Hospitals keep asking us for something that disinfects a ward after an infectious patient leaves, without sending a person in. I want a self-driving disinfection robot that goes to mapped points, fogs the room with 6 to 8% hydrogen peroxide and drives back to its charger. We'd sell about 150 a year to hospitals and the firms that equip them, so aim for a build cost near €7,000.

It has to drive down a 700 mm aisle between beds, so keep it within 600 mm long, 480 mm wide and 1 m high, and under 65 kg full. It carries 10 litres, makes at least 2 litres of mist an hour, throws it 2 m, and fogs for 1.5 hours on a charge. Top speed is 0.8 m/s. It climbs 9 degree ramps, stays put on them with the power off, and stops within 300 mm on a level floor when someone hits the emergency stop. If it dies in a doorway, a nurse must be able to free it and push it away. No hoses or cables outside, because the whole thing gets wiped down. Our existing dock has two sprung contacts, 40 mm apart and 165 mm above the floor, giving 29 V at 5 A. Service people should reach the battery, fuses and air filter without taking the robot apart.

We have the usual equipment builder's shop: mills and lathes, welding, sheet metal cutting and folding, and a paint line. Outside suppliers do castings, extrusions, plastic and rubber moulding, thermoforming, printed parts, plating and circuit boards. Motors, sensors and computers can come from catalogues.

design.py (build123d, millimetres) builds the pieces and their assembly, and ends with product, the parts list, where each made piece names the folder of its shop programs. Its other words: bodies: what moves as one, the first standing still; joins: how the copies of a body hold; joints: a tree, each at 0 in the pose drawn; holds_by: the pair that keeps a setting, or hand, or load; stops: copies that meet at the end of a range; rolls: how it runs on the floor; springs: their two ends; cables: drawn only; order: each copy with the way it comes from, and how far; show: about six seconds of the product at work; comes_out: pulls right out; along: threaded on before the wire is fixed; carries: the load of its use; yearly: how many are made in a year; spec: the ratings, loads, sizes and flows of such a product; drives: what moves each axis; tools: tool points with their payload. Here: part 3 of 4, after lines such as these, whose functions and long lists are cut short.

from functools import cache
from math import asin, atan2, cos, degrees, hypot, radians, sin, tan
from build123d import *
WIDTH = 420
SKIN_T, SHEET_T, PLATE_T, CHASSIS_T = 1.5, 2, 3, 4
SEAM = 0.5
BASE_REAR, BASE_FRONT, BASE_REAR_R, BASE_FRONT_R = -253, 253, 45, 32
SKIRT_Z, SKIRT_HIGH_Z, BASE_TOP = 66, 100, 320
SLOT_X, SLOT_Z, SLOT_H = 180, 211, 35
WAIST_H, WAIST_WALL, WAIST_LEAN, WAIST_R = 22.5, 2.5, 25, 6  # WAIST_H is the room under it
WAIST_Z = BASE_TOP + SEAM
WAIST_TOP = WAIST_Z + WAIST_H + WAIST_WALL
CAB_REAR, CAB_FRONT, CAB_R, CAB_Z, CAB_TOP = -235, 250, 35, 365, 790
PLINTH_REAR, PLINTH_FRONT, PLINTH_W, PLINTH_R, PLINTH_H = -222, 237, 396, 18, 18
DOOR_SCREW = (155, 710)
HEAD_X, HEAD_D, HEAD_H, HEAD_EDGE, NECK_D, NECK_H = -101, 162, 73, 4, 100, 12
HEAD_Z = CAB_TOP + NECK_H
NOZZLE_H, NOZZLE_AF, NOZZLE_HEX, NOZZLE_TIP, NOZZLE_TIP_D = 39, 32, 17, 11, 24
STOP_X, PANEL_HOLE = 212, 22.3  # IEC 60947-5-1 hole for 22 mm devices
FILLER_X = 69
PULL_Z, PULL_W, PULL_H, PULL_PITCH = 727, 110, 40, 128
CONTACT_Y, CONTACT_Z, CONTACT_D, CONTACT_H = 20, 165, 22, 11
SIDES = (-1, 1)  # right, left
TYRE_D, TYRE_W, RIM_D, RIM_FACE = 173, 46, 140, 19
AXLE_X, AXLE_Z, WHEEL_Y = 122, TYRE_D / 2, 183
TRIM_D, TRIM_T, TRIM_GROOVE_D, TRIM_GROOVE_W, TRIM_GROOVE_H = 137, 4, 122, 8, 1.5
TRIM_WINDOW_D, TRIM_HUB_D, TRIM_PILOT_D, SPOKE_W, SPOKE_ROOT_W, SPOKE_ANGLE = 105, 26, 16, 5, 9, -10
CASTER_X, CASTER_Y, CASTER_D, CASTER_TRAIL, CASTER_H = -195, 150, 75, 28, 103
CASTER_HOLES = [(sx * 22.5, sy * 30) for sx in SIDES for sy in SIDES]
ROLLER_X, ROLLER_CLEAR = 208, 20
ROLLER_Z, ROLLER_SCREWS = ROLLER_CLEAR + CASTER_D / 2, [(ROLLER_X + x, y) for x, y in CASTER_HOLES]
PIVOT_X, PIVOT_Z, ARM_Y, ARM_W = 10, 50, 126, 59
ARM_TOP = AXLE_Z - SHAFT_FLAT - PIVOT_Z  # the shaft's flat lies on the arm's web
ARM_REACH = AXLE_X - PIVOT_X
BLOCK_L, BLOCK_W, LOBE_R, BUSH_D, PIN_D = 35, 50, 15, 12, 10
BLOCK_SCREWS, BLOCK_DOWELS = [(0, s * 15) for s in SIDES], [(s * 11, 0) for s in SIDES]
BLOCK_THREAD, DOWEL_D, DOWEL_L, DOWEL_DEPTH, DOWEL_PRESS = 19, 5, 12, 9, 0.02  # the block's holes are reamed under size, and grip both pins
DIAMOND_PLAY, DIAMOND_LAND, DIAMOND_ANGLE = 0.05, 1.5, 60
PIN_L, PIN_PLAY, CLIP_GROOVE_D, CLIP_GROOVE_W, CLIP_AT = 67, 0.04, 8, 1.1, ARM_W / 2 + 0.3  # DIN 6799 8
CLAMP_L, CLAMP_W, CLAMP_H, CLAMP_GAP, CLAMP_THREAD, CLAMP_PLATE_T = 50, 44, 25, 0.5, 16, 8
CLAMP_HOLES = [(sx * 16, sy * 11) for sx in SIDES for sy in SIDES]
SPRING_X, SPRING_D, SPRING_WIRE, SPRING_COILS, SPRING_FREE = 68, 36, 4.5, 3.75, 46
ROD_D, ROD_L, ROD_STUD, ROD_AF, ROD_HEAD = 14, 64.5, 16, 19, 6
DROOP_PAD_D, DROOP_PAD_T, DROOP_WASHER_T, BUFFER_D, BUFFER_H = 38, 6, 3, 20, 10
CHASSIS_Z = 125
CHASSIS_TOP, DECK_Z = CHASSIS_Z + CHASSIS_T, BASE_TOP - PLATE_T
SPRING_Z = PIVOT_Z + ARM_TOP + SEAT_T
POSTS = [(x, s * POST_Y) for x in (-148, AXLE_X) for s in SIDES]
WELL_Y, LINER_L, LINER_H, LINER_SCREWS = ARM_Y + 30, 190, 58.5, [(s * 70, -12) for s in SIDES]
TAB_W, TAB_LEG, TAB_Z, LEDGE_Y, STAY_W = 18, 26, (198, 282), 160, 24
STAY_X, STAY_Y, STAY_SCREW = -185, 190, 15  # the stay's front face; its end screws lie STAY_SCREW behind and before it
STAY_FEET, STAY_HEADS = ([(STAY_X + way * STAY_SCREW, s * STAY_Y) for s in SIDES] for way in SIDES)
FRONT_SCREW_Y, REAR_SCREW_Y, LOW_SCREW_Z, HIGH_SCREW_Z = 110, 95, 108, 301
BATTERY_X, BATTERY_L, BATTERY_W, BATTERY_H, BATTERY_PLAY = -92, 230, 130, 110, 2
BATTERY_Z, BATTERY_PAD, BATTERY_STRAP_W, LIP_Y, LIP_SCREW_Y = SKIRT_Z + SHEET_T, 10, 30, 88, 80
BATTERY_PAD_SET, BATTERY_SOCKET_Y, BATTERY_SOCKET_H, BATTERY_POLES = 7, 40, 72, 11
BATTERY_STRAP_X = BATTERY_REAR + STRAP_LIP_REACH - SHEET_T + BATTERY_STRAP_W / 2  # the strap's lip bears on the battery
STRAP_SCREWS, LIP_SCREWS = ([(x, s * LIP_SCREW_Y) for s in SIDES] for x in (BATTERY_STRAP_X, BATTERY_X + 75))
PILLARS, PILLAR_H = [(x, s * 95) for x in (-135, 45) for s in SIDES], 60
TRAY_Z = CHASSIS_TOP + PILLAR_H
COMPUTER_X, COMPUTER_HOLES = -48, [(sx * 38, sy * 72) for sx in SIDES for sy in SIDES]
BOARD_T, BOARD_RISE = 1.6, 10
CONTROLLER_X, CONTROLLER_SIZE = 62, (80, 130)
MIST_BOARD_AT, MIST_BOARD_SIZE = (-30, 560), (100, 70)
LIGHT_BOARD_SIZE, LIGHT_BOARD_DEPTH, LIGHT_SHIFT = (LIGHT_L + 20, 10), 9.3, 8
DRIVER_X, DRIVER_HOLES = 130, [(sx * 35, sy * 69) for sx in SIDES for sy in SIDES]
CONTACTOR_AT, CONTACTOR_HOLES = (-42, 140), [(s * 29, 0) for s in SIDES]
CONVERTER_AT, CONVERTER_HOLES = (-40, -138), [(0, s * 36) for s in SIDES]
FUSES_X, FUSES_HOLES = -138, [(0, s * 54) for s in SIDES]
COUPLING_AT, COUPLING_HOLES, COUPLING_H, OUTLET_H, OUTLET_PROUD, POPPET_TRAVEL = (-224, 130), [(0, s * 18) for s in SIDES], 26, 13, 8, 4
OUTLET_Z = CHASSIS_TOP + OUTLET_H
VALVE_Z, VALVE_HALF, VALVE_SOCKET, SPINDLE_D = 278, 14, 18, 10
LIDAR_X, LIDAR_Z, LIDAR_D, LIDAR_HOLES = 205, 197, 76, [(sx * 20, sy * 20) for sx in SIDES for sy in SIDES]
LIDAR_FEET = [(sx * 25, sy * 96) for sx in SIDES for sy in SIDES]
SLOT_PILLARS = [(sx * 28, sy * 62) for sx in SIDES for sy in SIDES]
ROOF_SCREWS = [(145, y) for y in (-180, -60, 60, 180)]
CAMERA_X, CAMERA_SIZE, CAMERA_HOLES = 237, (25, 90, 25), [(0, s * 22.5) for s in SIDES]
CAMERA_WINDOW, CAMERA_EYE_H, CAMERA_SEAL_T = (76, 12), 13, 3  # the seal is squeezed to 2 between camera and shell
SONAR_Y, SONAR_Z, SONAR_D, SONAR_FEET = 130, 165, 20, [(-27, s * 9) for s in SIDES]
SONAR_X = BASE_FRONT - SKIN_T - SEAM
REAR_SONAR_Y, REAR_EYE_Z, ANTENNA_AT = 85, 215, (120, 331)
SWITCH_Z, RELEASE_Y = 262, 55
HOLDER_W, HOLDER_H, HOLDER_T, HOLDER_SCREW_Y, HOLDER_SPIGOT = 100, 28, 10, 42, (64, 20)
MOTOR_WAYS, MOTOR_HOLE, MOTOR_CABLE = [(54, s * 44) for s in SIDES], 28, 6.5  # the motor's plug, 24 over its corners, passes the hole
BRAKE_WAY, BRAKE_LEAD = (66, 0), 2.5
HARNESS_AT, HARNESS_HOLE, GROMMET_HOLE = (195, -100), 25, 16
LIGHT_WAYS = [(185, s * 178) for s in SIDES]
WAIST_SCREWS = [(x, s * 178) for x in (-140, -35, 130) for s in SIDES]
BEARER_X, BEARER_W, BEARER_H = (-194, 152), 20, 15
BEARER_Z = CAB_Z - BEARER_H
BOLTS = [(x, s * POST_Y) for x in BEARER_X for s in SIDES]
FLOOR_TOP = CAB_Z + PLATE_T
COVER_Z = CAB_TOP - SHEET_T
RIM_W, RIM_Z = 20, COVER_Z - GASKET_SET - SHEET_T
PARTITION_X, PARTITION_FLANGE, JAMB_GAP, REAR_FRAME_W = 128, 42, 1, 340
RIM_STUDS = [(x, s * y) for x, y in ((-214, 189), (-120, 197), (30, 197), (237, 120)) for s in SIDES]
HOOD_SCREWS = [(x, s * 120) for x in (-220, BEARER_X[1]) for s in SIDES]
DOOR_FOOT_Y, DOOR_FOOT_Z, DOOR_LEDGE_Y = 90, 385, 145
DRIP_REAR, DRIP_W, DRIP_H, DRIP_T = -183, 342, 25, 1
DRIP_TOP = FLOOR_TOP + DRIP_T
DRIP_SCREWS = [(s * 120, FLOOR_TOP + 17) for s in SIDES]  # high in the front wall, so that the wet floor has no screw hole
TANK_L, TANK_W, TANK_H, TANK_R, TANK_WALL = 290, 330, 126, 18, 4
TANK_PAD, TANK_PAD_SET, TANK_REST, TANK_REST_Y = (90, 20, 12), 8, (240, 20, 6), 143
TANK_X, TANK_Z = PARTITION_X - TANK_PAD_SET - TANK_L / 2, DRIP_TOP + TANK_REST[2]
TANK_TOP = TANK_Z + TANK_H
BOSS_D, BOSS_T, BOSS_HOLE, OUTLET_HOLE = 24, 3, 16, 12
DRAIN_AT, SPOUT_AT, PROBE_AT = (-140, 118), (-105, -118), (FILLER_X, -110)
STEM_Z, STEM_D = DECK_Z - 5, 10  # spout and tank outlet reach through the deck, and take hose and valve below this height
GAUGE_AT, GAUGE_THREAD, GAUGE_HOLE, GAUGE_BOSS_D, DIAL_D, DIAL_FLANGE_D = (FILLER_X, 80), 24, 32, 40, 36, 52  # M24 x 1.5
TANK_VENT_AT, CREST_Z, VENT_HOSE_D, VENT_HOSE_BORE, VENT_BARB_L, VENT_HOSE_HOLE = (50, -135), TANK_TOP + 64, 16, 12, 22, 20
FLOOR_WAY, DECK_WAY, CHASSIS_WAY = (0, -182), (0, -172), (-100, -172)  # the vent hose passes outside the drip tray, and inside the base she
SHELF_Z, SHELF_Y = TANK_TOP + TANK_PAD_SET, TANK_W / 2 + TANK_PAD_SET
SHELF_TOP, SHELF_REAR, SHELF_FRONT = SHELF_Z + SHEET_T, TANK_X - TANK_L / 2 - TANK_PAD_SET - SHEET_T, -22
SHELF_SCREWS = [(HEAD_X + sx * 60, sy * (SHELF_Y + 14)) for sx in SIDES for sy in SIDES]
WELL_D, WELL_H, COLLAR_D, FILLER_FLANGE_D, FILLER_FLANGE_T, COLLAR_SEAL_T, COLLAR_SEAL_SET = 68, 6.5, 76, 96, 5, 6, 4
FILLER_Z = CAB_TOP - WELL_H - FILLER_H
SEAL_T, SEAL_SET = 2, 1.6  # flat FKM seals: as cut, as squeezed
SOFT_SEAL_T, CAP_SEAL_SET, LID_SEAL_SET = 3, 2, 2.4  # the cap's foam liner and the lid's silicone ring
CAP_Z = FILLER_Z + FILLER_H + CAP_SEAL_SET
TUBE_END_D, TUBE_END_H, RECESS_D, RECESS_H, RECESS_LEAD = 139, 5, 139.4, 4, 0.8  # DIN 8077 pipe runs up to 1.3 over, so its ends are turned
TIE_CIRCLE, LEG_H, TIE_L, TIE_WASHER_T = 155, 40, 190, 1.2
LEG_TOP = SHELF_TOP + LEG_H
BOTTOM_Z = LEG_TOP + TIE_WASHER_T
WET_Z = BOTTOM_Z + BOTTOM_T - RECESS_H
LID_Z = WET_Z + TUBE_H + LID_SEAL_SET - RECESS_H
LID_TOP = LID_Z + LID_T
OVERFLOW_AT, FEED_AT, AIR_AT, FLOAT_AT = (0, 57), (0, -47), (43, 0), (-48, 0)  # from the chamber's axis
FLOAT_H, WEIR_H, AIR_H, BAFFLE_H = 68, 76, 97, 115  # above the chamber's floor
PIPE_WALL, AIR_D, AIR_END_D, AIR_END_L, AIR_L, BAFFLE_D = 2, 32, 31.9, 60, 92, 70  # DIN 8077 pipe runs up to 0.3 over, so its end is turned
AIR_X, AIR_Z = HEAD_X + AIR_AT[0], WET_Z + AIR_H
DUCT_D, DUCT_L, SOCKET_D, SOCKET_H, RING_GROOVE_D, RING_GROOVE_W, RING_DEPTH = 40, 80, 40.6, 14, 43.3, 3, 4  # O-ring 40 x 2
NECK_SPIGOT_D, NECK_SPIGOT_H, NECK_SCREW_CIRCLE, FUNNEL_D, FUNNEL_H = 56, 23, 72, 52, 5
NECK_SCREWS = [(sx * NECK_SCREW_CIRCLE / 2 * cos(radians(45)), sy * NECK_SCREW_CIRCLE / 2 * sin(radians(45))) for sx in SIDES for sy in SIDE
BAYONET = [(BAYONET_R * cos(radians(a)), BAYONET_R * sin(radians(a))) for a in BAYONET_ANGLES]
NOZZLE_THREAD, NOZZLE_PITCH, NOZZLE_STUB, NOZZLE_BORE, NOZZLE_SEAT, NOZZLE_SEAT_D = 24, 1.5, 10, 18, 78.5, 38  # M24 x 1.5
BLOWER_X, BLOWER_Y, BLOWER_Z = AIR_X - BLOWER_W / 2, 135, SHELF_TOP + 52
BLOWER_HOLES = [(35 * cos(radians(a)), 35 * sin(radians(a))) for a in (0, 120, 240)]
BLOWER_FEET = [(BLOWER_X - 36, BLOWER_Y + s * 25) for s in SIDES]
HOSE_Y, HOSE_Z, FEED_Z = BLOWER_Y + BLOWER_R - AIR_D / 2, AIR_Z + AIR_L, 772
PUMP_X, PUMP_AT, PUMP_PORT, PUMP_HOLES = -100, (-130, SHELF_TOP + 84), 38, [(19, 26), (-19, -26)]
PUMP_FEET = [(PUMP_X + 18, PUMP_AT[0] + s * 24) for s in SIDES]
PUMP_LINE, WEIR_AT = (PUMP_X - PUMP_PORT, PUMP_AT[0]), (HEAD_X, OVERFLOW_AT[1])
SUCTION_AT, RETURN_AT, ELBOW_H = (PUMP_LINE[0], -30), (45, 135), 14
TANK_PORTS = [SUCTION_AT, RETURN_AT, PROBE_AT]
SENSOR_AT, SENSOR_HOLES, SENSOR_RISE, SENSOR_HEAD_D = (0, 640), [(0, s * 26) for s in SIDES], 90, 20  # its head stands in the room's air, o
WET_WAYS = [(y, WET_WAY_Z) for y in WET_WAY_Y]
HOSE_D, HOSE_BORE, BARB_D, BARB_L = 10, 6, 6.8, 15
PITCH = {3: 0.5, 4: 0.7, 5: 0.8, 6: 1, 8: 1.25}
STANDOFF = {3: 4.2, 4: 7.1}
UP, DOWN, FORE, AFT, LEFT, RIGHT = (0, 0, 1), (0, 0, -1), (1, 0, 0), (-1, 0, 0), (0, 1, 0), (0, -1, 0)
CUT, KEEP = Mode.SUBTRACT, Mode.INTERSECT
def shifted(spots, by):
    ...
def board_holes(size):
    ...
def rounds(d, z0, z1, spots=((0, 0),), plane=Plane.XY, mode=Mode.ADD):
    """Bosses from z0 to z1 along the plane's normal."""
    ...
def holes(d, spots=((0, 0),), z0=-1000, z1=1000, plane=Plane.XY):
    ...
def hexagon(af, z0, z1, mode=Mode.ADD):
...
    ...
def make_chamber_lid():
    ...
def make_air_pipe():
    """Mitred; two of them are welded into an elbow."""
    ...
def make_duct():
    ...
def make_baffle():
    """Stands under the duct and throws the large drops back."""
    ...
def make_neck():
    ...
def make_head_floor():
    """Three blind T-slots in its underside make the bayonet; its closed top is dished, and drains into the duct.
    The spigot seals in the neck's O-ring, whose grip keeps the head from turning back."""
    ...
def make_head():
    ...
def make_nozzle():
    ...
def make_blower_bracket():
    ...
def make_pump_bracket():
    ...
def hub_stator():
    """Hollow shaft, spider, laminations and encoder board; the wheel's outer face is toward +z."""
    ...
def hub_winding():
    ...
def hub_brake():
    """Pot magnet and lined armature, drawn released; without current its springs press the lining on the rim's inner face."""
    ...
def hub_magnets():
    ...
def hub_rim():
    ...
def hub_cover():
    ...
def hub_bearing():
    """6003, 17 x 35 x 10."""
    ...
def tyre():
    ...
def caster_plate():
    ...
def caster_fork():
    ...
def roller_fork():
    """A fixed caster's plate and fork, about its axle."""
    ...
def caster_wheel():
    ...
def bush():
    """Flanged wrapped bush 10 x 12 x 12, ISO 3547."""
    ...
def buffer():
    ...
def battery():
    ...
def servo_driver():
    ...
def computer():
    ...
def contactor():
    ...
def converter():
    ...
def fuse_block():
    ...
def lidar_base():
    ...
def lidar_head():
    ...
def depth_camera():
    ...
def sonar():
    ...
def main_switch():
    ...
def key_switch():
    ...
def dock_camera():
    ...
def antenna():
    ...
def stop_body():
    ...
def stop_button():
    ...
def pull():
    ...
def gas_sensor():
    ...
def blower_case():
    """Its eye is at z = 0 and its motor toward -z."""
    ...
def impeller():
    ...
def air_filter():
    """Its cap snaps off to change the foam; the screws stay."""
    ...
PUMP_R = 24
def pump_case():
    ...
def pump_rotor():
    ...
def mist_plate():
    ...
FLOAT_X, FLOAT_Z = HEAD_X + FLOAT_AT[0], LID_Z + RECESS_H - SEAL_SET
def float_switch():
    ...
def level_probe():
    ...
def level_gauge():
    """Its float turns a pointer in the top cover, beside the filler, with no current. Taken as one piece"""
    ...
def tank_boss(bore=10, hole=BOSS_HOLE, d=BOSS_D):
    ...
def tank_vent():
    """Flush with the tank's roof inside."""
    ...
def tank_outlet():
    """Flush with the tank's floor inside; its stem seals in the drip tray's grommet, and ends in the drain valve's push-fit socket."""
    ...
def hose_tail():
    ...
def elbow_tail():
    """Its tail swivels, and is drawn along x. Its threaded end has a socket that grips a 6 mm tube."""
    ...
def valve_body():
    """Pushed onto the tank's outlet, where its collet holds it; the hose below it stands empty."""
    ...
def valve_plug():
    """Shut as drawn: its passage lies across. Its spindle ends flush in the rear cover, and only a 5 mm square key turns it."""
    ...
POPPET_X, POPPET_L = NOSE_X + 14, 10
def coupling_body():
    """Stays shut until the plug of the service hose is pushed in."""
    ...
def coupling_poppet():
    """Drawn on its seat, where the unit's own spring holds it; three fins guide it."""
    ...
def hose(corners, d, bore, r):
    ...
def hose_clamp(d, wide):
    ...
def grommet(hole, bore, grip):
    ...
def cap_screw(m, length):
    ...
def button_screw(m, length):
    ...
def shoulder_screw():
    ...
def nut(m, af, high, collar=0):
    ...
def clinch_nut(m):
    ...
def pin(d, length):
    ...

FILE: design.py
@cache
def diamond_pin():
    """A round shank, and a head that is ground away to two lands, which face along y."""
    d = DOWEL_D - DIAMOND_PLAY
    tip = (d ** 2 - DIAMOND_LAND ** 2) ** 0.5 / 2 + DIAMOND_LAND / 2 / tan(radians(DIAMOND_ANGLE / 2))
    waist = tip * tan(radians(DIAMOND_ANGLE / 2))
    with BuildPart() as part:
        turned((0, 0), (DOWEL_D - 1, 0), (DOWEL_D, 0.5), (DOWEL_D, DOWEL_DEPTH), (d, DOWEL_DEPTH), (d, DOWEL_L - 0.5), (d - 1, DOWEL_L), (0, DOWEL_L))
        with BuildSketch(Plane.XY.offset(DOWEL_DEPTH)):
            Circle(DOWEL_D)
            Polygon((waist, 0), (0, tip), (-waist, 0), (0, -tip), align=None, mode=CUT)
        extrude(amount=DOWEL_L - DOWEL_DEPTH, mode=CUT)
    return part.part


@cache
def stud(m, length):
    with BuildPart() as part:
        turned((0, 0), (m, 0), (m, length - 0.4), (m - 0.8, length), (0, length))
    return part.part


@cache
def pillar(high, m=5):
    """Hexagon standoff, male below and female above."""
    af, stud_l, deep = {4: (7, 6, 10), 5: (8, 8, 13)}[m]
    with BuildPart() as part:
        hexagon(af, 0, high)
        rounds(m, -stud_l, 0)
        holes(m, z0=high - deep)
    return part.part


@cache
def e_clip():
    with BuildPart() as part:
        with BuildSketch():
            Circle(8)
            Circle(CLIP_GROOVE_D / 2, mode=CUT)
            with Locations((5, 0)):
                Rectangle(10, 6.8, mode=CUT)
        extrude(amount=1)
    return part.part


@cache
def o_ring(bore):
    with BuildPart() as part:
        Torus(bore / 2 + 1, 1)
    return part.part


@cache
def tie_rod():
    with BuildPart() as part:
        rounds(5, -TIE_L, 0)
    return part.part


# ================================================================ where everything goes
def at(x, y, z, way=UP):
    """A place whose own z points the given way; its y is up, where it can be."""
    return Plane((x, y, z), x_dir=FORE if way[2] else Vector(UP).cross(Vector(way)), z_dir=way).location


def level(spots, z, way=UP, by=(0, 0)):
    return [at(x, y, z, way) for x, y in shifted(spots, by)]


def upright(spots, x, way, by=(0, 0)):
    return [at(x, y, z, way) for y, z in shifted(spots, by)]


def pair(y, z):
    return [(s * y, z) for s in SIDES]


def out(s):
    return (0, s, 0)


WHEELS = [at(AXLE_X, s * WHEEL_Y, AXLE_Z, out(s)) for s in SIDES]
SPUN = [w * Rot(0, 0, SPOKE_ANGLE) for w in WHEELS]
PIVOTS = [Pos(PIVOT_X, s * ARM_Y, PIVOT_Z) for s in SIDES]
CASTERS = [Pos(CASTER_X, s * CASTER_Y, 0) for s in SIDES]
SPRINGS = [(SPRING_X, s * ARM_Y) for s in SIDES]
CLAMP_SPOTS = [p for s in SIDES for p in shifted(CLAMP_HOLES, (AXLE_X, s * ARM_Y))]
CASTER_SPOTS = [p for s in SIDES for p in shifted(CASTER_HOLES, (CASTER_X, s * CASTER_Y))]
WEB_Z = PIVOT_Z + ARM_TOP
CLAMP_TOP = WEB_Z + CLAMP_GAP + CLAMP_H
DROOP_PAD_Z = CHASSIS_Z - ROD_L + DROOP_WASHER_T
PIN_ENDS = [(s * ARM_Y, end) for s in SIDES for end in SIDES]
FRONT_IN, REAR_IN = BASE_FRONT - SKIN_T - PLATE_T, BASE_REAR + SKIN_T + PLATE_T
DRY_X, REAR_WALL_X = PARTITION_X + SHEET_T, CAB_REAR + SKIN_T + SHEET_T
BLOWER = at(BLOWER_X, BLOWER_Y, BLOWER_Z, AFT) * Rot(0, 0, -90)
PUMP = at(PUMP_X, *PUMP_AT, AFT)
NOZZLE_Z, NOZZLE_X = HEAD_Z + NOZZLE_H, HEAD_X - NOZZLE_SEAT - SEAL_SET
SENSOR_X = DRY_X + SENSOR_RISE
FEED_INLET = (HEAD_X, FEED_AT[1])
ELBOW = [Plane((AIR_X, 0, AIR_Z), x_dir=RIGHT, z_dir=UP).location, Plane((AIR_X, AIR_L, HOSE_Z), x_dir=UP, z_dir=RIGHT).location]
ELBOW_TAILS = [at(*WEIR_AT, BOTTOM_Z - SEAL_SET, DOWN), *[Pos(*p, PORT_TOP) * Rot(0, 0, -90) for p in (SUCTION_AT, RETURN_AT)]]
TAIL_SEALS = [(*WEIR_AT, BOTTOM_Z - SEAL_T), (*FEED_INLET, LID_TOP), (FLOAT_X, 0, LID_Z + RECESS_H - SEAL_T), *[(*p, TANK_TOP + BOSS_T) for p in TANK_PORTS]]
PAD_Y, PAD_Z = 90, TANK_Z + TANK_H / 2
TANK_PADS = [*upright(pair(PAD_Y, PAD_Z), PARTITION_X, AFT), *level([(HEAD_X, s * PAD_Y) for s in SIDES], SHELF_Z, DOWN),
             *[at(HEAD_X, s * SHELF_Y, PAD_Z, out(-s)) for s in SIDES], *upright(pair(PAD_Y, SHELF_Z - 35), SHELF_REAR + SHEET_T, FORE)]
SLOPE = Vector(cos(radians(WAIST_LEAN)), 0, sin(radians(WAIST_LEAN)))
ANTENNA = Plane(Vector(BASE_FRONT - (ANTENNA_AT[1] - WAIST_Z) * tan(radians(WAIST_LEAN)), *ANTENNA_AT) - SLOPE * WAIST_WALL, x_dir=LEFT, z_dir=-SLOPE)

AIR_WAY = [(AIR_X, HOSE_Y, BLOWER_Z + 62), (AIR_X, HOSE_Y, HOSE_Z), (AIR_X, AIR_L - 20, HOSE_Z)]
WEIR_TAIL_Z, TANK_TAIL_Z = BOTTOM_Z - SEAL_SET - ELBOW_H, PORT_TOP + ELBOW_H
SUCTION_WAY = [(SUCTION_AT[0], SUCTION_AT[1] - 7, TANK_TAIL_Z), (*PUMP_LINE, TANK_TAIL_Z), (*PUMP_LINE, PUMP_AT[1] - PUMP_R - 1)]
FEED_WAY = [(*PUMP_LINE, PUMP_AT[1] + PUMP_R + 1), (*PUMP_LINE, FEED_Z), (*FEED_INLET, FEED_Z), (*FEED_INLET, LID_TOP + SEAL_SET + 7)]
OVERFLOW_WAY = [(HEAD_X + 7, WEIR_AT[1], WEIR_TAIL_Z), (HEAD_X + 46, WEIR_AT[1], WEIR_TAIL_Z), (RETURN_AT[0], WEIR_AT[1], TANK_TAIL_Z), (RETURN_AT[0], RETURN_AT[1] - 7, TANK_TAIL_Z)]  # it never rises on the way
VENT_WAY = [(*TANK_VENT_AT, TANK_TOP + BOSS_T + 1), (*TANK_VENT_AT, CREST_Z), (*FLOOR_WAY, CREST_Z), (*FLOOR_WAY, CAB_Z - 10), (*DECK_WAY, BASE_TOP + 13), (*DECK_WAY, 285), (*CHASSIS_WAY, 215), (*CHASSIS_WAY, SKIRT_Z + 10)]
DRAIN_WAY = [(*DRAIN_AT, VALVE_Z - VALVE_HALF - 1), (*DRAIN_AT, 220), (*COUPLING_AT, 200), (*COUPLING_AT, CHASSIS_TOP + COUPLING_H + 1)]
SPILL_WAY = [(*SPOUT_AT, STEM_Z - 1), (*SPOUT_AT, SKIRT_Z + 10)]
TAB_SCREWS = [(s * STAY_Y, z) for s in SIDES for z in TAB_Z]
TABS = [Plane((STAY_X, s * INNER_Y, z), x_dir=out(s), z_dir=FORE).location for s in SIDES for z in TAB_Z]
LEDGES = [at(BASE_FRONT - SKIN_T, s * LEDGE_Y, z, way) for s in SIDES for z, way in ((SLOT_Z - SHEET_T - SEAM, DOWN), (CAMERA_Z + SEAM, UP))]
DOOR_LEDGES = level([(CAB_FRONT - SKIN_T, s * DOOR_LEDGE_Y) for s in SIDES], FLOOR_TOP)
RING_AT = RING_DEPTH + RING_GROOVE_W / 2


def hose_ends(way, back):
    ends = [(Vector(a), (Vector(b) - Vector(a)).normalized()) for a, b in (way[:2], way[:-3:-1])]
    return [at(*(p + w * back), tuple(w)) for p, w in ends]


# job: piece, places. A fastener comes in along its own z.
FITTINGS = {
    "caster nuts": ("Clinch nut M6", level(CASTER_SPOTS, CASTER_H + PLATE_T)),
    "roller nuts": ("Clinch nut M6", level(ROLLER_SCREWS, CHASSIS_TOP)),
    "deck nuts": ("Clinch nut M6", level(BOLTS, DECK_Z, DOWN)),
    "floor nuts": ("Clinch nut M5", level(SHELF_SCREWS, CAB_Z, DOWN)),
    "leg nuts": ("Clinch nut M5", level(LEGS, SHELF_Z, DOWN)),
    "chassis nuts": ("Clinch nut M5", level(CHASSIS_M5, CHASSIS_Z, DOWN)),
    "tab nuts": ("Clinch nut M4", upright(TAB_SCREWS, STAY_X + SKIN_T, FORE)),
    "stay nuts": ("Clinch nut M4", level(STAY_HEADS, DECK_Z - SHEET_T, DOWN)),
    "shelf nuts": ("Clinch nut M4", level(BLOWER_FEET + PUMP_FEET, SHELF_Z, DOWN)),
    "pump nuts": ("Clinch nut M4", upright(PUMP_HOLES, PUMP_X + SHEET_T, FORE, PUMP_AT)),
    "tray nuts": ("Clinch nut M4", level(TRAY_M4, TRAY_Z, DOWN)),
    "roof nuts": ("Clinch nut M4", level(ROOF_SCREWS, SLOT_Z - SHEET_T, DOWN)),
    "shell nuts": ("Clinch nut M4", upright(pair(FRONT_SCREW_Y, HIGH_SCREW_Z), FRONT_IN, AFT) + upright(pair(REAR_SCREW_Y, HIGH_SCREW_Z), REAR_IN, FORE)),
    "door foot nuts": ("Clinch nut M4", upright(pair(DOOR_FOOT_Y, DOOR_FOOT_Z), CAB_FRONT - SKIN_T - PLATE_T, AFT)),
    "partition nuts": ("Clinch nut M4", upright(SENSOR_HOLES, PARTITION_X, AFT, SENSOR_AT) + upright(DRIP_SCREWS, DRY_X, FORE) + level(HOOD_SCREWS[2:], RIM_Z - SHEET_T, DOWN)
                       + [at(DOOR_SCREW[0], s * (JAMB_Y - SHEET_T), DOOR_SCREW[1], out(-s)) for s in SIDES]),
    "rear frame nuts": ("Clinch nut M4", upright(REAR_WALL_SCREWS + HATCH_SCREWS, REAR_WALL_X, FORE) + level(HOOD_SCREWS[:2], RIM_Z - SHEET_T, DOWN)),
    "hatch nuts": ("Clinch nut M4", upright(PULL_SCREWS, CAB_REAR + SKIN_T, FORE)),
    "controller standoffs": ("Standoff M3x10", level(board_holes(CONTROLLER_SIZE), TRAY_Z, UP, (CONTROLLER_X, 0))),
    "mist board standoffs": ("Standoff M3x10", upright(board_holes(MIST_BOARD_SIZE), PARTITION_X, FORE, MIST_BOARD_AT)),
    "slot standoffs": ("Standoff M4x14", level(SLOT_PILLARS, LIDAR_Z - SHEET_T, UP, (LIDAR_X, 0))),
    "waist standoffs": ("Standoff M4x26", level(WAIST_SCREWS, DECK_Z)),
    "cover studs": ("Stud M4x16", level(RIM_STUDS, CAB_TOP, DOWN)),
    "rim nuts": ("Lock nut M4", level(RIM_STUDS, RIM_Z, DOWN)),
    "tie nuts": ("Lock nut M5", level(LEGS, LID_TOP + TIE_WASHER_T)),
    "tie washers": ("Large washer M5", level(LEGS, LID_TOP)),
    "leg washers": ("Large washer M5", level(LEGS, LEG_TOP)),
    "buffer nuts": ("Lock nut M6", level(BUFFERS, CHASSIS_TOP)),
    "lug nuts": ("Lock nut M6", upright(pair(CONTACT_Y, CONTACT_Z), BASE_REAR + HOLDER_SINK + 1.6 + 5.2, FORE)),  # the ring lugs under them are not drawn
    "contact nuts": ("Nut M6", upright(pair(CONTACT_Y, CONTACT_Z), BASE_REAR + HOLDER_SINK + 1.6, FORE)),
    "contact washers": ("Washer M6", upright(pair(CONTACT_Y, CONTACT_Z), BASE_REAR + HOLDER_SINK, FORE)),
    "rod nuts": ("Lock nut M8", level(SPRINGS, CHASSIS_TOP)),
    "switch nuts": ("Panel nut", upright(REAR_UNITS, BASE_REAR + SKIN_T, FORE)),
    "stop nut": ("Panel nut", [at(STOP_X, 0, COVER_Z, DOWN)]),
    "dowels": ("Dowel 5x12", level(CHASSIS_DOWELS[::2], CHASSIS_Z - DOWEL_DEPTH)),
    "diamond pins": ("Diamond pin", level(CHASSIS_DOWELS[1::2], CHASSIS_Z - DOWEL_DEPTH)),  # pressed in with the lands square to the line of the two pins
    "bushes": ("Bush", [at(PIVOT_X, y + end * BLOCK_W / 2, PIVOT_Z, out(end)) for y, end in PIN_ENDS]),
    "clips": ("E-clip", [at(PIVOT_X, y + end * (CLIP_AT + 0.05), PIVOT_Z, out(end)) * Rot(0, 0, 90) for y, end in PIN_ENDS]),
    "block screws": ("Screw M8x20", [at(x, y, CHASSIS_TOP) for s in SIDES for x, y in shifted(BLOCK_SCREWS, (PIVOT_X, s * ARM_Y))]),
    "post screws below": ("Screw M6x16", level(POSTS, CHASSIS_Z, DOWN)),
    "post screws above": ("Screw M6x16", level(POSTS, BASE_TOP)),
    "clamp screws": ("Screw M6x25", level(CLAMP_SPOTS, WEB_Z - PLATE_T - CLAMP_PLATE_T, DOWN)),
    "cabinet bolts": ("Screw M6x60", level(BOLTS, FLOOR_TOP + SHEET_T)),
    "caster screws": ("Button screw M6x12", level(CASTER_SPOTS, CASTER_H - 3, DOWN)),
    "roller screws": ("Button screw M6x12", level(ROLLER_SCREWS, CHASSIS_Z - 3, DOWN)),
    "frame screws": ("Screw M5x16", level(FRAME_SCREWS, FLOOR_TOP + SHEET_T)),
    "battery screws": ("Screw M5x16", level(STRAP_SCREWS, STRAP_FOOT_Z + SHEET_T)),
    "lip screws": ("Screw M5x10", level(LIP_SCREWS, STRAP_FOOT_Z)),
    "tray screws": ("Screw M5x10", level(PILLARS, TRAY_Z + SHEET_T)),
    "shelf screws": ("Screw M5x10", level(SHELF_SCREWS, FLOOR_TOP + SHEET_T)),
    "unit screws": ("Screw M4x8", level(UNIT_SCREWS, CHASSIS_TOP + 3)),
    "lidar feet screws": ("Screw M4x8", level(LIDAR_FEET, CHASSIS_TOP + SHEET_T, UP, (LIDAR_X, 0))),
    "computer screws": ("Screw M4x8", level(TRAY_M4, TRAY_Z + SHEET_T + 3)),
    "sonar screws": ("Screw M4x8", level(SONAR_SCREWS, CHASSIS_TOP + SHEET_T)),
    "neck screws": ("Screw M4x8", level(NECK_SCREWS, COVER_Z, DOWN, (HEAD_X, 0))),
    "pump screws": ("Screw M4x8", upright(PUMP_HOLES, PUMP_X - 3, AFT, PUMP_AT)),
    "sensor screws": ("Screw M4x8", upright(SENSOR_HOLES, SENSOR_X + 3, FORE, SENSOR_AT)),
    "bracket screws": ("Screw M4x8", level(BLOWER_FEET + PUMP_FEET, SHELF_TOP + SHEET_T)),
    "holder screws": ("Button screw M4x10", upright(pair(HOLDER_SCREW_Y, CONTACT_Z), BASE_REAR + SKIN_T, FORE)),
    "stay foot screws": ("Button screw M4x8", level(STAY_FEET, CHASSIS_TOP + SHEET_T)),
    "stay head screws": ("Button screw M4x8", level(STAY_HEADS, BASE_TOP)),
    "tab screws": ("Button screw M4x8", upright(TAB_SCREWS, STAY_X - SHEET_T, AFT)),
    "slot screws": ("Button screw M4x8", level(SLOT_PILLARS, SLOT_Z, UP, (LIDAR_X, 0))),
    "roof screws": ("Button screw M4x8", level(ROOF_SCREWS, SLOT_Z + SHEET_T)),
    "front screws": ("Button screw M4x8", upright(pair(FRONT_SCREW_Y, LOW_SCREW_Z) + pair(FRONT_SCREW_Y, HIGH_SCREW_Z), BASE_FRONT, FORE)),
    "rear screws": ("Button screw M4x8", upright(pair(REAR_SCREW_Y, LOW_SCREW_Z) + pair(REAR_SCREW_Y, HIGH_SCREW_Z), BASE_REAR, AFT)),
    "waist screws": ("Button screw M4x8", level(WAIST_SCREWS, WAIST_TOP)),
    "plinth screws": ("Button screw M4x8", [at(x, s * PLINTH_W / 2, PLINTH_SCREW_Z, out(s)) for s in SIDES for x in BEARER_X]),
    "hood screws": ("Button screw M4x8", upright(REAR_WALL_SCREWS, CAB_REAR, AFT)),
    "hatch screws": ("Button screw M4x8", upright(HATCH_SCREWS, CAB_REAR, AFT)),
    "pull screws": ("Button screw M4x8", upright(PULL_SCREWS, CAB_REAR - 2, AFT)),
    "liner screws": ("Button screw M4x8", level(LINER_FEET, CHASSIS_TOP + SKIN_T)),
    "drip screws": ("Button screw M4x8", upright(DRIP_SCREWS, PARTITION_X - DRIP_T, AFT)),
    "cover screws": ("Cover screw M4x12", level(HOOD_SCREWS, CAB_TOP)),
    "door screws": ("Door screw M4x8", [at(DOOR_SCREW[0], s * WIDTH / 2, DOOR_SCREW[1], out(s)) for s in SIDES] + upright(pair(DOOR_FOOT_Y, DOOR_FOOT_Z), CAB_FRONT, FORE)),
    "blower screws": ("Button screw M4x10", [BLOWER * Pos(x, y, SHEET_T + 3) for x, y in BLOWER_HOLES]),
    "trim screws": ("Trim screw M3x8", [w * Pos(x, y, RIM_FACE + TRIM_T - TRIM_GROOVE_H) for w in SPUN for x, y in TRIM_SCREWS]),
    "controller screws": ("Button screw M3x6", level(board_holes(CONTROLLER_SIZE), TRAY_Z + BOARD_RISE + BOARD_T, UP, (CONTROLLER_X, 0))),
    "mist board screws": ("Button screw M3x6", upright(board_holes(MIST_BOARD_SIZE), PARTITION_X + BOARD_RISE + BOARD_T, FORE, MIST_BOARD_AT)),
    "lidar screws": ("Button screw M3x6", level(LIDAR_HOLES, LIDAR_Z - SHEET_T, DOWN, (LIDAR_X, 0))),
    "camera screws": ("Button screw M3x6", level(CAMERA_HOLES, SLOT_Z + SLOT_H, DOWN, (CAMERA_X, 0))),
    "bayonet studs": ("Bayonet stud", level(BAYONET, CAB_TOP + NECK_H, UP, (HEAD_X, 0))),
    "motor grommets": ("Motor grommet", level(MOTOR_WAYS, CHASSIS_Z)),
    "chassis grommets": ("Thick grommet", level([SPOUT_AT, BRAKE_WAY], CHASSIS_Z)),
    "tray grommet": ("Thick grommet", level([DRAIN_AT], CAB_Z)),
    "deck grommets": ("Grommet", level([DRAIN_AT, SPOUT_AT, *LIGHT_WAYS], DECK_Z)),
    "partition grommets": ("Thin grommet", upright(WET_WAYS, PARTITION_X, FORE)),
    "deck harness grommet": ("Harness grommet", level([HARNESS_AT], DECK_Z)),
    "floor harness grommet": ("Harness grommet", level([HARNESS_AT], CAB_Z)),
    "floor vent grommet": ("Vent grommet", level([FLOOR_WAY], FLOOR_TOP, DOWN)),
    "deck vent grommet": ("Vent grommet", level([DECK_WAY], DECK_Z)),
    "chassis vent grommet": ("Thick vent grommet", level([CHASSIS_WAY], CHASSIS_Z)),
    "coupling grommet": ("Coupling grommet", [at(BASE_REAR + SKIN_T, COUPLING_AT[1], OUTLET_Z, AFT)]),
    "spindle grommet": ("Spindle grommet", [at(BASE_REAR + SKIN_T, DRAIN_AT[1], VALVE_Z, AFT)]),
    "sensor grommet": ("Sensor grommet", upright([SENSOR_AT], CAB_FRONT - SKIN_T, FORE)),
    "vent clamp": ("Vent hose clamp", hose_ends(VENT_WAY, 10)[:1]),
    "air clamps": ("Air hose clamp", hose_ends(AIR_WAY, 10)),
    "suction clamps": ("Hose clamp", hose_ends(SUCTION_WAY, 7)),
    "feed clamps": ("Hose clamp", hose_ends(FEED_WAY, 7)),
    "overflow clamps": ("Hose clamp", hose_ends(OVERFLOW_WAY, 7)),
    "drain clamps": ("Hose clamp", hose_ends(DRAIN_WAY, 7)),
    "spill clamp": ("Hose clamp", hose_ends(SPILL_WAY, 7)[:1]),
}


def places(piece):
    return [p for name, spots in FITTINGS.values() if name == piece for p in spots]


if __name__ == "__main__":
    assembly = Compound(children=[
        Pos(0, 0, CHASSIS_Z) * make_chassis(),  # Chassis-1
        *[c * Pos(0, 0, CASTER_H) * Rot(0, 0, turn) * make_caster_bracket() for c, turn in zip(CASTERS, (0, 180))],  # Caster bracket
        *[c * caster_plate() for c in CASTERS],  # Caster plate
        *[c * caster_fork() for c in CASTERS],  # Caster fork
        *[c * at(-CASTER_TRAIL, 0, CASTER_D / 2, RIGHT) * caster_wheel() for c in CASTERS],  # Caster wheel
        Pos(ROLLER_X, 0, ROLLER_Z) * roller_fork(),  # Roller fork-1
        at(ROLLER_X, 0, ROLLER_Z, RIGHT) * caster_wheel(),  # Nose roller-1
        *[p * make_pivot_block() for p in PIVOTS],  # Pivot block
        *[p * make_arm() for p in PIVOTS],  # Arm
        *[p * Rot(90, 0, 0) * make_pivot_pin() for p in PIVOTS],  # Pivot pin
        *[Pos(AXLE_X, s * ARM_Y, WEB_Z + CLAMP_GAP) * make_shaft_clamp() for s in SIDES],  # Shaft clamp
        *[Pos(AXLE_X, s * ARM_Y, WEB_Z - PLATE_T - CLAMP_PLATE_T) * make_clamp_plate() for s in SIDES],  # Clamp plate
        *[p * make_spring() for p in level(SPRINGS, SPRING_Z)],  # Spring
        *[p * make_lower_seat() for p in level(SPRINGS, WEB_Z)],  # Lower seat
        *[p * make_upper_seat() for p in level(SPRINGS, CHASSIS_Z, DOWN)],  # Upper seat
        *[p * make_spring_rod() for p in level(SPRINGS, CHASSIS_Z)],  # Spring rod
        *[p * ring(44, 15, DROOP_WASHER_T) for p in level(SPRINGS, CHASSIS_Z - ROD_L)],  # Droop washer
        *[p * make_droop_pad() for p in level(SPRINGS, DROOP_PAD_Z)],  # Droop pad
        *[p * buffer() for p in level(BUFFERS, CHASSIS_Z)],  # Buffer
        *[w * hub_stator() for w in WHEELS],  # Hub stator
        *[w * hub_winding() for w in WHEELS],  # Hub winding
        *[w * hub_brake() for w in WHEELS],  # Hub brake
        *[w * hub_magnets() for w in SPUN],  # Hub magnets
        *[w * hub_rim() for w in SPUN],  # Hub rim
        *[w * hub_cover() for w in SPUN],  # Hub cover
        *[w * Pos(0, 0, z) * hub_bearing() for w in SPUN for z in (-19, 6)],  # Hub bearing
        *[w * tyre() for w in SPUN],  # Tyre
        *[w * Pos(0, 0, RIM_FACE) * make_wheel_trim() for w in SPUN],  # Wheel trim
        *[p * make_post() for p in level(POSTS, CHASSIS_TOP)],  # Post
        *[Pos(AXLE_X, s * WELL_Y, CHASSIS_TOP) * Rot(0, 0, turn) * make_wheel_liner() for s, turn in zip(SIDES, (180, 0))],  # Wheel liner
        Pos(BATTERY_X, 0, SKIRT_Z) * make_battery_tray(),  # Battery tray-1
        Pos(BATTERY_X, 0, BATTERY_Z) * battery(),  # Battery-1
        Pos(BATTERY_STRAP_X, 0, BATTERY_TOP + BATTERY_PAD_SET - BATTERY_PAD) * make_battery_pad(),  # Battery pad-1
        Pos(BATTERY_STRAP_X, 0, STRAP_FOOT_Z) * make_battery_strap(),  # Battery strap-1
        *[p * pillar(PILLAR_H) for p in level(PILLARS, CHASSIS_TOP)],  # Tray pillar
        Pos(0, 0, TRAY_Z) * make_electronics_tray(),  # Electronics tray-1
        Pos(COMPUTER_X, 0, TRAY_Z + SHEET_T) * computer(),  # Computer-1
        Pos(CONTROLLER_X, 0, TRAY_Z + BOARD_RISE) * make_controller_board(),  # Controller board-1
        Pos(DRIVER_X, 0, CHASSIS_TOP) * servo_driver(),  # Servo driver-1
        Pos(*CONTACTOR_AT, CHASSIS_TOP) * contactor(),  # Contactor-1
        Pos(*CONVERTER_AT, CHASSIS_TOP) * converter(),  # Converter-1

        Pos(FUSES_X, 0, TRAY_Z + SHEET_T) * fuse_block(),  # Fuse block-1
        Pos(LIDAR_X, 0, CHASSIS_TOP) * make_lidar_bracket(),  # Lidar bracket-1
        Pos(LIDAR_X, 0, LIDAR_Z) * lidar_base(),  # Lidar base-1
        Pos(LIDAR_X, 0, LIDAR_Z) * lidar_head(),  # Lidar head-1
        Pos(0, 0, SLOT_Z - SHEET_T) * make_slot_floor(),  # Slot floor-1
        Pos(0, 0, SLOT_Z) * make_slot_roof(),  # Slot roof-1
        Pos(CAMERA_X, 0, CAMERA_Z) * depth_camera(),  # Depth camera-1
        at(BASE_FRONT - SKIN_T - CAMERA_SEAL_T, 0, CAMERA_Z + CAMERA_EYE_H, FORE) * make_camera_seal(),  # Camera seal-1
        Pos() * make_base_shell(),  # Base shell-1
        *[p * make_shell_tab() for p in TABS + LEDGES + DOOR_LEDGES],  # Shell tab
        *[Pos(STAY_X, s * STAY_Y, CHASSIS_TOP) * make_shell_stay() for s in SIDES],  # Shell stay
        *[Pos(SONAR_X, s * SONAR_Y, CHASSIS_TOP) * make_sonar_bracket() for s in SIDES],  # Sonar bracket
        *[p * sonar() for p in upright(pair(SONAR_Y, SONAR_Z), SONAR_X, FORE) + upright(pair(REAR_SONAR_Y, REAR_EYE_Z), BASE_REAR, AFT)],  # Ultrasonic sensor
        Pos() * make_rear_cover(),  # Rear cover-1
        at(BASE_REAR, 0, CONTACT_Z, AFT) * make_contact_holder(),  # Contact holder-1
        *[p * make_charging_contact() for p in upright(pair(CONTACT_Y, CONTACT_Z), BASE_REAR - HOLDER_T, AFT)],  # Charging contact
        at(BASE_REAR, 0, SWITCH_Z, AFT) * main_switch(),  # Main switch-1
        at(BASE_REAR, RELEASE_Y, SWITCH_Z, AFT) * key_switch(),  # Brake release switch-1
        at(BASE_REAR, 0, REAR_EYE_Z, AFT) * dock_camera(),  # Docking camera-1
        Pos(0, 0, DECK_Z) * make_deck(),  # Deck-1
        Pos(0, 0, WAIST_Z) * make_waist(),  # Waist-1
        ANTENNA.location * antenna(),  # Antenna-1
        *[light_plane(s, WAIST_Z).location * make_diffuser() for s in SIDES],  # Diffuser
        *[light_plane(s, WAIST_Z).location * Pos(LIGHT_SHIFT, 0, -LIGHT_BOARD_DEPTH) * make_light_board() for s in SIDES],  # Light board
        *[p * make_spacer() for p in level(BOLTS, BASE_TOP)],  # Spacer
        *[Pos(x, 0, BEARER_Z) * make_bearer() for x in BEARER_X],  # Bearer
        Pos() * make_plinth(),  # Plinth-1
        Pos(0, 0, CAB_Z) * make_cabinet_floor(),  # Cabinet floor-1
        Pos() * make_partition(),  # Partition-1
        *[at(DOOR_SCREW[0], s * JAMB_Y, DOOR_SCREW[1], out(s)) * make_jamb_seal() for s in SIDES],  # Jamb seal
        Pos() * make_rear_frame(),  # Rear frame-1
        Pos(0, 0, FLOOR_TOP) * make_drip_tray(),  # Drip tray-1
        Pos(*SPOUT_AT, DRIP_TOP - SPOUT_L) * make_spout(),  # Spout-1
        *[Pos(TANK_X, s * TANK_REST_Y, DRIP_TOP) * make_tank_rest() for s in (-1, 0, 1)],  # Tank rest
        Pos(TANK_X, 0, TANK_Z) * make_tank(),  # Tank-1
        *[p * make_tank_pad() for p in TANK_PADS],  # Tank pad
        Pos() * make_shelf(),  # Shelf-1
        Pos(FILLER_X, 0, TANK_TOP) * make_filler_pipe(),  # Filler pipe-1
        Pos(FILLER_X, 0, FILLER_Z) * make_filler_neck(),  # Filler neck-1
        Pos(FILLER_X, 0, COVER_Z - COLLAR_SEAL_T) * make_collar_seal(),  # Collar seal-1
        Pos(FILLER_X, 0, CAP_Z - SOFT_SEAL_T) * make_cap_seal(),  # Cap seal-1
        Pos(FILLER_X, 0, CAP_Z) * make_filler_cap(),  # Filler cap-1
        at(*DRAIN_AT, TANK_Z, DOWN) * tank_outlet(),  # Tank outlet-1
        *[p * tank_boss() for p in level(TANK_PORTS, TANK_TOP)],  # Tank boss
        Pos(*TANK_VENT_AT, TANK_TOP) * tank_vent(),  # Tank vent-1
        Pos(*GAUGE_AT, TANK_TOP) * tank_boss(GAUGE_THREAD, GAUGE_HOLE, GAUGE_BOSS_D),  # Gauge boss-1
        Pos(*GAUGE_AT, PORT_TOP) * level_gauge(),  # Level gauge-1
        Pos(*GAUGE_AT, COVER_Z - COLLAR_SEAL_T) * make_gauge_seal(),  # Gauge seal-1
        Pos(*PROBE_AT, PORT_TOP) * level_probe(),  # Level probe-1
        Pos(*SUCTION_AT, DIP_TUBE_Z) * make_dip_tube(),  # Dip tube-1
        Pos() * make_pump_bracket(),  # Pump bracket-1
        PUMP * pump_case(),  # Pump-1
        PUMP * pump_rotor(),  # Pump rotor-1
        *[p * pillar(LEG_H) for p in level(LEGS, SHELF_TOP)],  # Chamber leg
        *[p * tie_rod() for p in level(LEGS, LEG_TOP - 11 + TIE_L)],  # Tie rod
        Pos(HEAD_X, 0, BOTTOM_Z) * make_chamber_bottom(),  # Chamber bottom-1
        Pos(HEAD_X, 0, WET_Z + SEAL_SET) * mist_plate(),  # Mist plate-1
        at(HEAD_X, 0, BOTTOM_Z, DOWN) * nut(20, 30, 10),  # Mist plate nut-1
        Pos(HEAD_X, 0, WET_Z) * make_port_seal(),  # Port seal-1
        at(NOZZLE_X + SEAL_T, 0, NOZZLE_Z, AFT) * make_port_seal(),  # Port seal-2
        Pos(*GAUGE_AT, TANK_TOP + BOSS_T) * make_port_seal(),  # Port seal-3
        Pos(HEAD_X, 0, LID_Z + RECESS_H - SOFT_SEAL_T) * make_chamber_seal(),  # Chamber seal-1
        Pos(HEAD_X, 0, WET_Z) * make_chamber_tube(),  # Chamber tube-1
        Pos(HEAD_X, 0, LID_Z) * make_chamber_lid(),  # Chamber lid-1
        *[p * make_air_pipe() for p in ELBOW],  # Air pipe
        Pos(HEAD_X, 0, WET_Z + BAFFLE_H) * make_baffle(),  # Baffle-1
        Pos(*WEIR_AT, STANDPIPE_Z) * make_standpipe(),  # Standpipe-1
        Pos(FLOAT_X, 0, FLOAT_Z) * float_switch(),  # Float switch-1
        Pos(*FEED_INLET, LID_TOP + SEAL_SET) * hose_tail(),  # Hose tail-1
        *[p * elbow_tail() for p in ELBOW_TAILS],  # Elbow tail
        *[Pos(*p) * make_tail_seal() for p in TAIL_SEALS],  # Tail seal
        Pos(HEAD_X, 0, LID_TOP - SOCKET_H) * make_duct(),  # Duct-1
        *[Pos(HEAD_X, 0, z) * o_ring(DUCT_D) for z in (LID_TOP - RING_AT, CAB_TOP - NECK_SPIGOT_H + FUNNEL_H + RING_AT, HEAD_Z - RING_AT)],  # Duct O-ring
        Pos() * hose(AIR_WAY, AIR_D + 5, AIR_D - 0.4, 45),  # Air hose-1
        Pos() * hose(SUCTION_WAY, HOSE_D, HOSE_BORE, 30),  # Suction hose-1
        Pos() * hose(FEED_WAY, HOSE_D, HOSE_BORE, 30),  # Feed hose-1
        Pos() * hose(OVERFLOW_WAY, HOSE_D, HOSE_BORE, 30),  # Overflow hose-1
        Pos() * hose(DRAIN_WAY, HOSE_D, HOSE_BORE, 30),  # Drain hose-1
        Pos() * hose(SPILL_WAY, HOSE_D, HOSE_BORE, 30),  # Spill hose-1
        Pos() * hose(VENT_WAY, VENT_HOSE_D, VENT_HOSE_BORE, 34),  # Vent hose-1
        Pos(*DRAIN_AT, VALVE_Z) * valve_body(),  # Drain valve-1
        Pos(*DRAIN_AT, VALVE_Z) * valve_plug(),  # Drain spindle-1
        Pos(*COUPLING_AT, CHASSIS_TOP) * coupling_body(),  # Drain coupling-1
        at(COUPLING_AT[0] + POPPET_X, COUPLING_AT[1], OUTLET_Z, FORE) * coupling_poppet(),  # Coupling poppet-1
        Pos() * make_blower_bracket(),  # Blower bracket-1
        BLOWER * blower_case(),  # Blower-1
        BLOWER * impeller(),  # Impeller-1
        BLOWER * Pos(0, 0, SHEET_T) * air_filter(),  # Air filter-1
        at(PARTITION_X + BOARD_RISE, *MIST_BOARD_AT, FORE) * make_mist_board(),  # Mist board-1
        *[p * pillar(SENSOR_RISE, 4) for p in upright(SENSOR_HOLES, DRY_X, FORE, SENSOR_AT)],  # Sensor pillar
        at(SENSOR_X, *SENSOR_AT, FORE) * gas_sensor(),  # Peroxide sensor-1
        Pos() * make_skin(),  # Skin-1
        Pos(0, 0, RIM_Z) * make_rim(),  # Rim-1
        Pos(0, 0, RIM_Z + SHEET_T) * make_cover_gasket(),  # Cover gasket-1
        Pos(0, 0, COVER_Z) * make_top_cover(),  # Top cover-1
        Pos() * make_door(),  # Door-1
        *[at(VENT_MAT_AT[0], s * INNER_Y, VENT_MAT_AT[1], out(-s)) * make_vent_mat() for s in SIDES],  # Vent mat
        Pos() * make_hatch(),  # Hatch-1
        at(CAB_REAR, 0, PULL_Z, AFT) * pull(),  # Pull-1
        Pos(STOP_X, 0, CAB_TOP) * stop_body(),  # Stop switch-1
        Pos(STOP_X, 0, CAB_TOP) * stop_button(),  # Stop button-1
        Pos(HEAD_X, 0, CAB_TOP) * make_neck(),  # Neck-1
        Pos(HEAD_X, 0, HEAD_Z) * make_head_floor(),  # Head floor-1
        Pos(HEAD_X, 0, HEAD_Z) * make_head(),  # Head-1
        at(NOZZLE_X, 0, NOZZLE_Z, AFT) * make_nozzle(),  # Nozzle-1
        *[p * bush() for p in places("Bush")],  # Bush
        *[p * e_clip() for p in places("E-clip")],  # E-clip
        *[p * pin(DOWEL_D, DOWEL_L) for p in places("Dowel 5x12")],  # Dowel 5x12
        *[p * diamond_pin() for p in places("Diamond pin")],  # Diamond pin
        *[p * clinch_nut(4) for p in places("Clinch nut M4")],  # Clinch nut M4
        *[p * clinch_nut(5) for p in places("Clinch nut M5")],  # Clinch nut M5
        *[p * clinch_nut(6) for p in places("Clinch nut M6")],  # Clinch nut M6
        *[p * ring(STANDOFF[3], 3, 10) for p in places("Standoff M3x10")],  # Standoff M3x10
        *[p * ring(STANDOFF[4], 4, 14) for p in places("Standoff M4x14")],  # Standoff M4x14
        *[p * ring(STANDOFF[4], 4, 26) for p in places("Standoff M4x26")],  # Standoff M4x26
        *[p * stud(4, 16) for p in places("Stud M4x16")],  # Stud M4x16
        *[p * nut(4, 7, 3.2, 1.8) for p in places("Lock nut M4")],  # Lock nut M4
        *[p * nut(5, 8, 4.7, 1.5) for p in places("Lock nut M5")],  # Lock nut M5
        *[p * nut(6, 10, 5.2, 1.8) for p in places("Lock nut M6")],  # Lock nut M6
        *[p * nut(6, 10, 5.2) for p in places("Nut M6")],  # Nut M6
        *[p * nut(8, 13, 6.8, 2.4) for p in places("Lock nut M8")],  # Lock nut M8
        *[p * nut(22, 25, 5) for p in places("Panel nut")],  # Panel nut
        *[p * ring(15, 5.3, TIE_WASHER_T) for p in places("Large washer M5")],  # Large washer M5
        *[p * ring(12, 6.4, 1.6) for p in places("Washer M6")],  # Washer M6
        *[p * cap_screw(8, 20) for p in places("Screw M8x20")],  # Screw M8x20
        *[p * cap_screw(6, 60) for p in places("Screw M6x60")],  # Screw M6x60
        *[p * cap_screw(6, 25) for p in places("Screw M6x25")],  # Screw M6x25
        *[p * cap_screw(6, 16) for p in places("Screw M6x16")],  # Screw M6x16
        *[p * cap_screw(5, 16) for p in places("Screw M5x16")],  # Screw M5x16
        *[p * cap_screw(5, 10) for p in places("Screw M5x10")],  # Screw M5x10
        *[p * cap_screw(4, 8) for p in places("Screw M4x8")],  # Screw M4x8
        *[p * button_screw(6, 12) for p in places("Button screw M6x12")],  # Button screw M6x12
        *[p * button_screw(4, 10) for p in places("Button screw M4x10")],  # Button screw M4x10
        *[p * button_screw(4, 8) for p in places("Button screw M4x8")],  # Button screw M4x8
        *[p * button_screw(4, 8) for p in places("Door screw M4x8")],  # Door screw M4x8
        *[p * button_screw(4, 12) for p in places("Cover screw M4x12")],  # Cover screw M4x12
        *[p * button_screw(3, 8) for p in places("Trim screw M3x8")],  # Trim screw M3x8
        *[p * button_screw(3, 6) for p in places("Button screw M3x6")],  # Button screw M3x6
        *[p * shoulder_screw() for p in places("Bayonet stud")],  # Bayonet stud
        *[p * grommet(GROMMET_HOLE, HOSE_D, PLATE_T) for p in places("Grommet")],  # Grommet
        *[p * grommet(GROMMET_HOLE, HOSE_D, SHEET_T) for p in places("Thin grommet")],  # Thin grommet
        *[p * grommet(GROMMET_HOLE, HOSE_D, CHASSIS_T) for p in places("Thick grommet")],  # Thick grommet
        *[p * grommet(HARNESS_HOLE, 19, PLATE_T) for p in places("Harness grommet")],  # Harness grommet
        *[p * grommet(MOTOR_HOLE, MOTOR_CABLE, CHASSIS_T) for p in places("Motor grommet")],  # Motor grommet
        *[p * grommet(VENT_HOSE_HOLE, VENT_HOSE_D, PLATE_T) for p in places("Vent grommet")],  # Vent grommet
        *[p * grommet(VENT_HOSE_HOLE, VENT_HOSE_D, CHASSIS_T) for p in places("Thick vent grommet")],  # Thick vent grommet
        *[p * grommet(VENT_HOSE_HOLE, VENT_HOSE_D, SKIN_T) for p in places("Coupling grommet")],  # Coupling grommet
        *[p * grommet(GROMMET_HOLE, SPINDLE_D, SKIN_T) for p in places("Spindle grommet")],  # Spindle grommet
        *[p * grommet(HARNESS_HOLE, SENSOR_HEAD_D - 1, SKIN_T) for p in places("Sensor grommet")],  # Sensor grommet
        *[p * hose_clamp(VENT_HOSE_D - 0.4, 6) for p in places("Vent hose clamp")],  # Vent hose clamp
        *[p * hose_clamp(HOSE_D - 0.4, 6) for p in places("Hose clamp")],  # Hose clamp
        *[p * hose_clamp(AIR_D + 4.4, 7) for p in places("Air hose clamp")],  # Air hose clamp
    ])


# ================================================================ the product
def copies(job):
    piece, spots = FITTINGS[job]
    jobs = list(FITTINGS)
    first = sum(len(FITTINGS[j][1]) for j in jobs[:jobs.index(job)] if FITTINGS[j][0] == piece)
    return [f"{piece}-{first + k + 1}" for k in range(len(spots))]


def share(job, n):
    """The first or second half of a job's copies: the right side's, or the left's."""
    names = copies(job)
    return names[(n - 1) * len(names) // 2:n * len(names) // 2]


def several(piece, count=2):
    return [f"{piece}-{k + 1}" for k in range(count)]


def put(names, way=None, travel=60, **more):
    return {"put": [names] if isinstance(names, str) else names, **({"from": list(way), "travel": travel} if way else {}), **more}


def fit(*jobs, only=None, travel=25, behind=False):
    """One step for each job and direction; 'behind' for what is pressed in from the sheet's far side."""
    steps = {}
    for job in jobs:
        for name, place in zip(copies(job), FITTINGS[job][1]):
            if only is None or name in share(job, only):
                way = tuple(round(v) * (-1 if behind else 1) for v in place.z_axis.direction)
                steps.setdefault((job, way), []).append(name)
    return [put(names, way, travel) for (_, way), names in steps.items()]


def group(name, steps, way=None, travel=60, **more):
    return [{"group": name, "steps": steps}, put("@" + name, way, travel, **more)]


def joined(job, host, how="press"):
    return [[name, host, how] for name in copies(job)]


def thread(male, d, pitch, a, b):
    return {"male": male, "d": d, "pitch": pitch, "from": list(a), "to": list(b)}


def taps(m, spots, z0, z1):
    return [thread(False, m, PITCH[m], (x, y, z0), (x, y, z1)) for x, y in spots]


def made(folder, material, finish, **more):
    return {"folder": folder, "material": material, "finish": finish, **more}


def bought(name, finish, material, grams, **more):
    return {"bought": name, "finish": finish, "material": material, "grams": grams, **more}


def standard(name, finish="stainless steel", **more):
    return {"bought": name, "finish": finish, **more}


def meets(height, x, stop):
    """The arm's angle at which its face, 'height' above the pivot, meets the corner (x, stop) of a pad."""
    return round(degrees(asin(height / hypot(x, stop)) - atan2(stop, x)), 2)


DROOP = meets(ARM_TOP - PLATE_T, SPRING_X - PIVOT_X + DROOP_PAD_D / 2, DROOP_PAD_Z + DROOP_PAD_T - PIVOT_Z)
BUMP = meets(CLAMP_TOP - PIVOT_Z, ARM_REACH + BUFFER_D / 2, CHASSIS_Z - BUFFER_H - PIVOT_Z)
HANDS = ((1, -1, "right"), (2, 1, "left"))
WHITE, BLACK = "#eeeced paint", "#18181a paint"
AL_SHEET, AL_BAR, STEEL, STAINLESS = "aluminium 5052-H32", "aluminium 6061-T6", "mild steel S235", "stainless steel 304"
NATURAL, RUBBER = "#e4e2d8 plastic", "black rubber"
HUB = "servo hub motor wheel 173 mm, 24 V 6 A, 6 N m, with spring-applied 5 N m brake 24 V 6 W on a lead of its own, 4096-count encoder, IP65"
CASTER = "swivel caster 75 mm, plate 45 x 60, polyurethane tread"
LIDAR = "2D lidar with brushless scan motor, 12 m, 5 V 2 W"
FAN = "centrifugal blower with brushless motor 24 V 40 W, four-wire, 15000 rpm, 30 m3/h at 1.4 kPa, 32 mm outlet"
DOSER = "peristaltic pump with gear motor 24 V 5 W, 100 ml/min"
STOP = "emergency stop button 22 mm, latching, twist release, 2 NC"
ROLLER = "fixed caster 75 mm, 105 high, plate 45 x 60, polyurethane tread"
VALVE = "plug valve PP with long key spindle, 10 mm push-fit socket with collet and FKM O-ring, 6 mm hose tail"
COUPLING = "self-closing quick coupling PP with FKM seal, foot-mounted, 6 mm hose tail"


def hub_parts(n):
    return [f"Hub magnets-{n}", f"Hub rim-{n}", f"Hub cover-{n}", f"Hub bearing-{2 * n - 1}", f"Hub bearing-{2 * n}", f"Tyre-{n}"]


def suspension(n, s, hand):
    wheel = [put([f"Hub stator-{n}", f"Hub winding-{n}", f"Hub brake-{n}", *hub_parts(n)]), put(f"Wheel trim-{n}", out(s)), *fit("trim screws", only=n)]
    pivot = [put(f"Pivot block-{n}"), *fit("bushes", "dowels", "diamond pins", only=n)]
    steps = [put(f"Arm-{n}"), *group(f"{hand} pivot", pivot, UP), put(f"Pivot pin-{n}", out(-s), 80), put(share("clips", n), DOWN, 30),
             *group(f"{hand} wheel", wheel, out(s), 90), put(f"Shaft clamp-{n}", UP), put(f"Clamp plate-{n}", DOWN), *fit("clamp screws", only=n, travel=40),
             put(f"Lower seat-{n}", UP), put(f"Spring-{n}", UP), put(f"Upper seat-{n}", UP)]
    rod = [put(f"Spring rod-{n}"), put(f"Droop washer-{n}", UP, 90), put(f"Droop pad-{n}", UP, 90)]
    return [*group(f"{hand} suspension", steps, DOWN, 200), *fit("block screws", only=n), *group(f"{hand} rod", rod, DOWN, 120), *fit("rod nuts", only=n)]


def pinched(clamps):
    return put(copies(clamps), in_place="opened")


def laid(hose_name, clamps):
    return [put(hose_name, in_place="threaded"), pinched(clamps)]


def screwed_in(name, seal, way, travel=60):
    return [put(f"Tail seal-{seal}", way), put(name, way, travel)]


# Every screw, stud and standoff without a lock nut gets medium thread locker; the clamp screws are set to 3 N m, the spring rods' nuts to 12 N m.
# The base stays open on all sides until its hoses are clamped and its leads plugged in; shell and rear cover go on last.
# Service: the rear cover bares the fuses and the battery, which is unplugged and slides out rearward once its strap is off. The base shell, which carries
# no lead, then slides off forward. The wheels unclamp from below, and their plugs pass the chassis once the split grommets are out.
# The rear hatch bares pump tube, air filter and chamber, the door the dry bay; the hood comes off only to change the mist discs.
ORDER = [
    put("Chassis-1"), *fit("chassis nuts", "roller nuts"),
    *[step for n, _, hand in HANDS for step in group(f"{hand} caster bracket", [put(f"Caster bracket-{n}"), *fit("caster nuts", only=n)], DOWN)],
    *fit("chassis grommets", "chassis vent grommet"), put(several("Buffer"), DOWN), *fit("buffer nuts"), put(several("Post", 4), UP), *fit("post screws below"),
    *[step for n, _, hand in HANDS for step in group(f"{hand} stay", [put(f"Shell stay-{n}"), *fit("stay nuts", only=n)], UP)], *fit("stay foot screws", travel=200),
    *[put([f"Caster plate-{n}", f"Caster fork-{n}", f"Caster wheel-{n}"], DOWN) for n in (1, 2)], put(["Roller fork-1", "Nose roller-1"], DOWN), *fit("caster screws", "roller screws", travel=110),
    *[step for side in HANDS for step in suspension(*side)], *fit("motor grommets"),
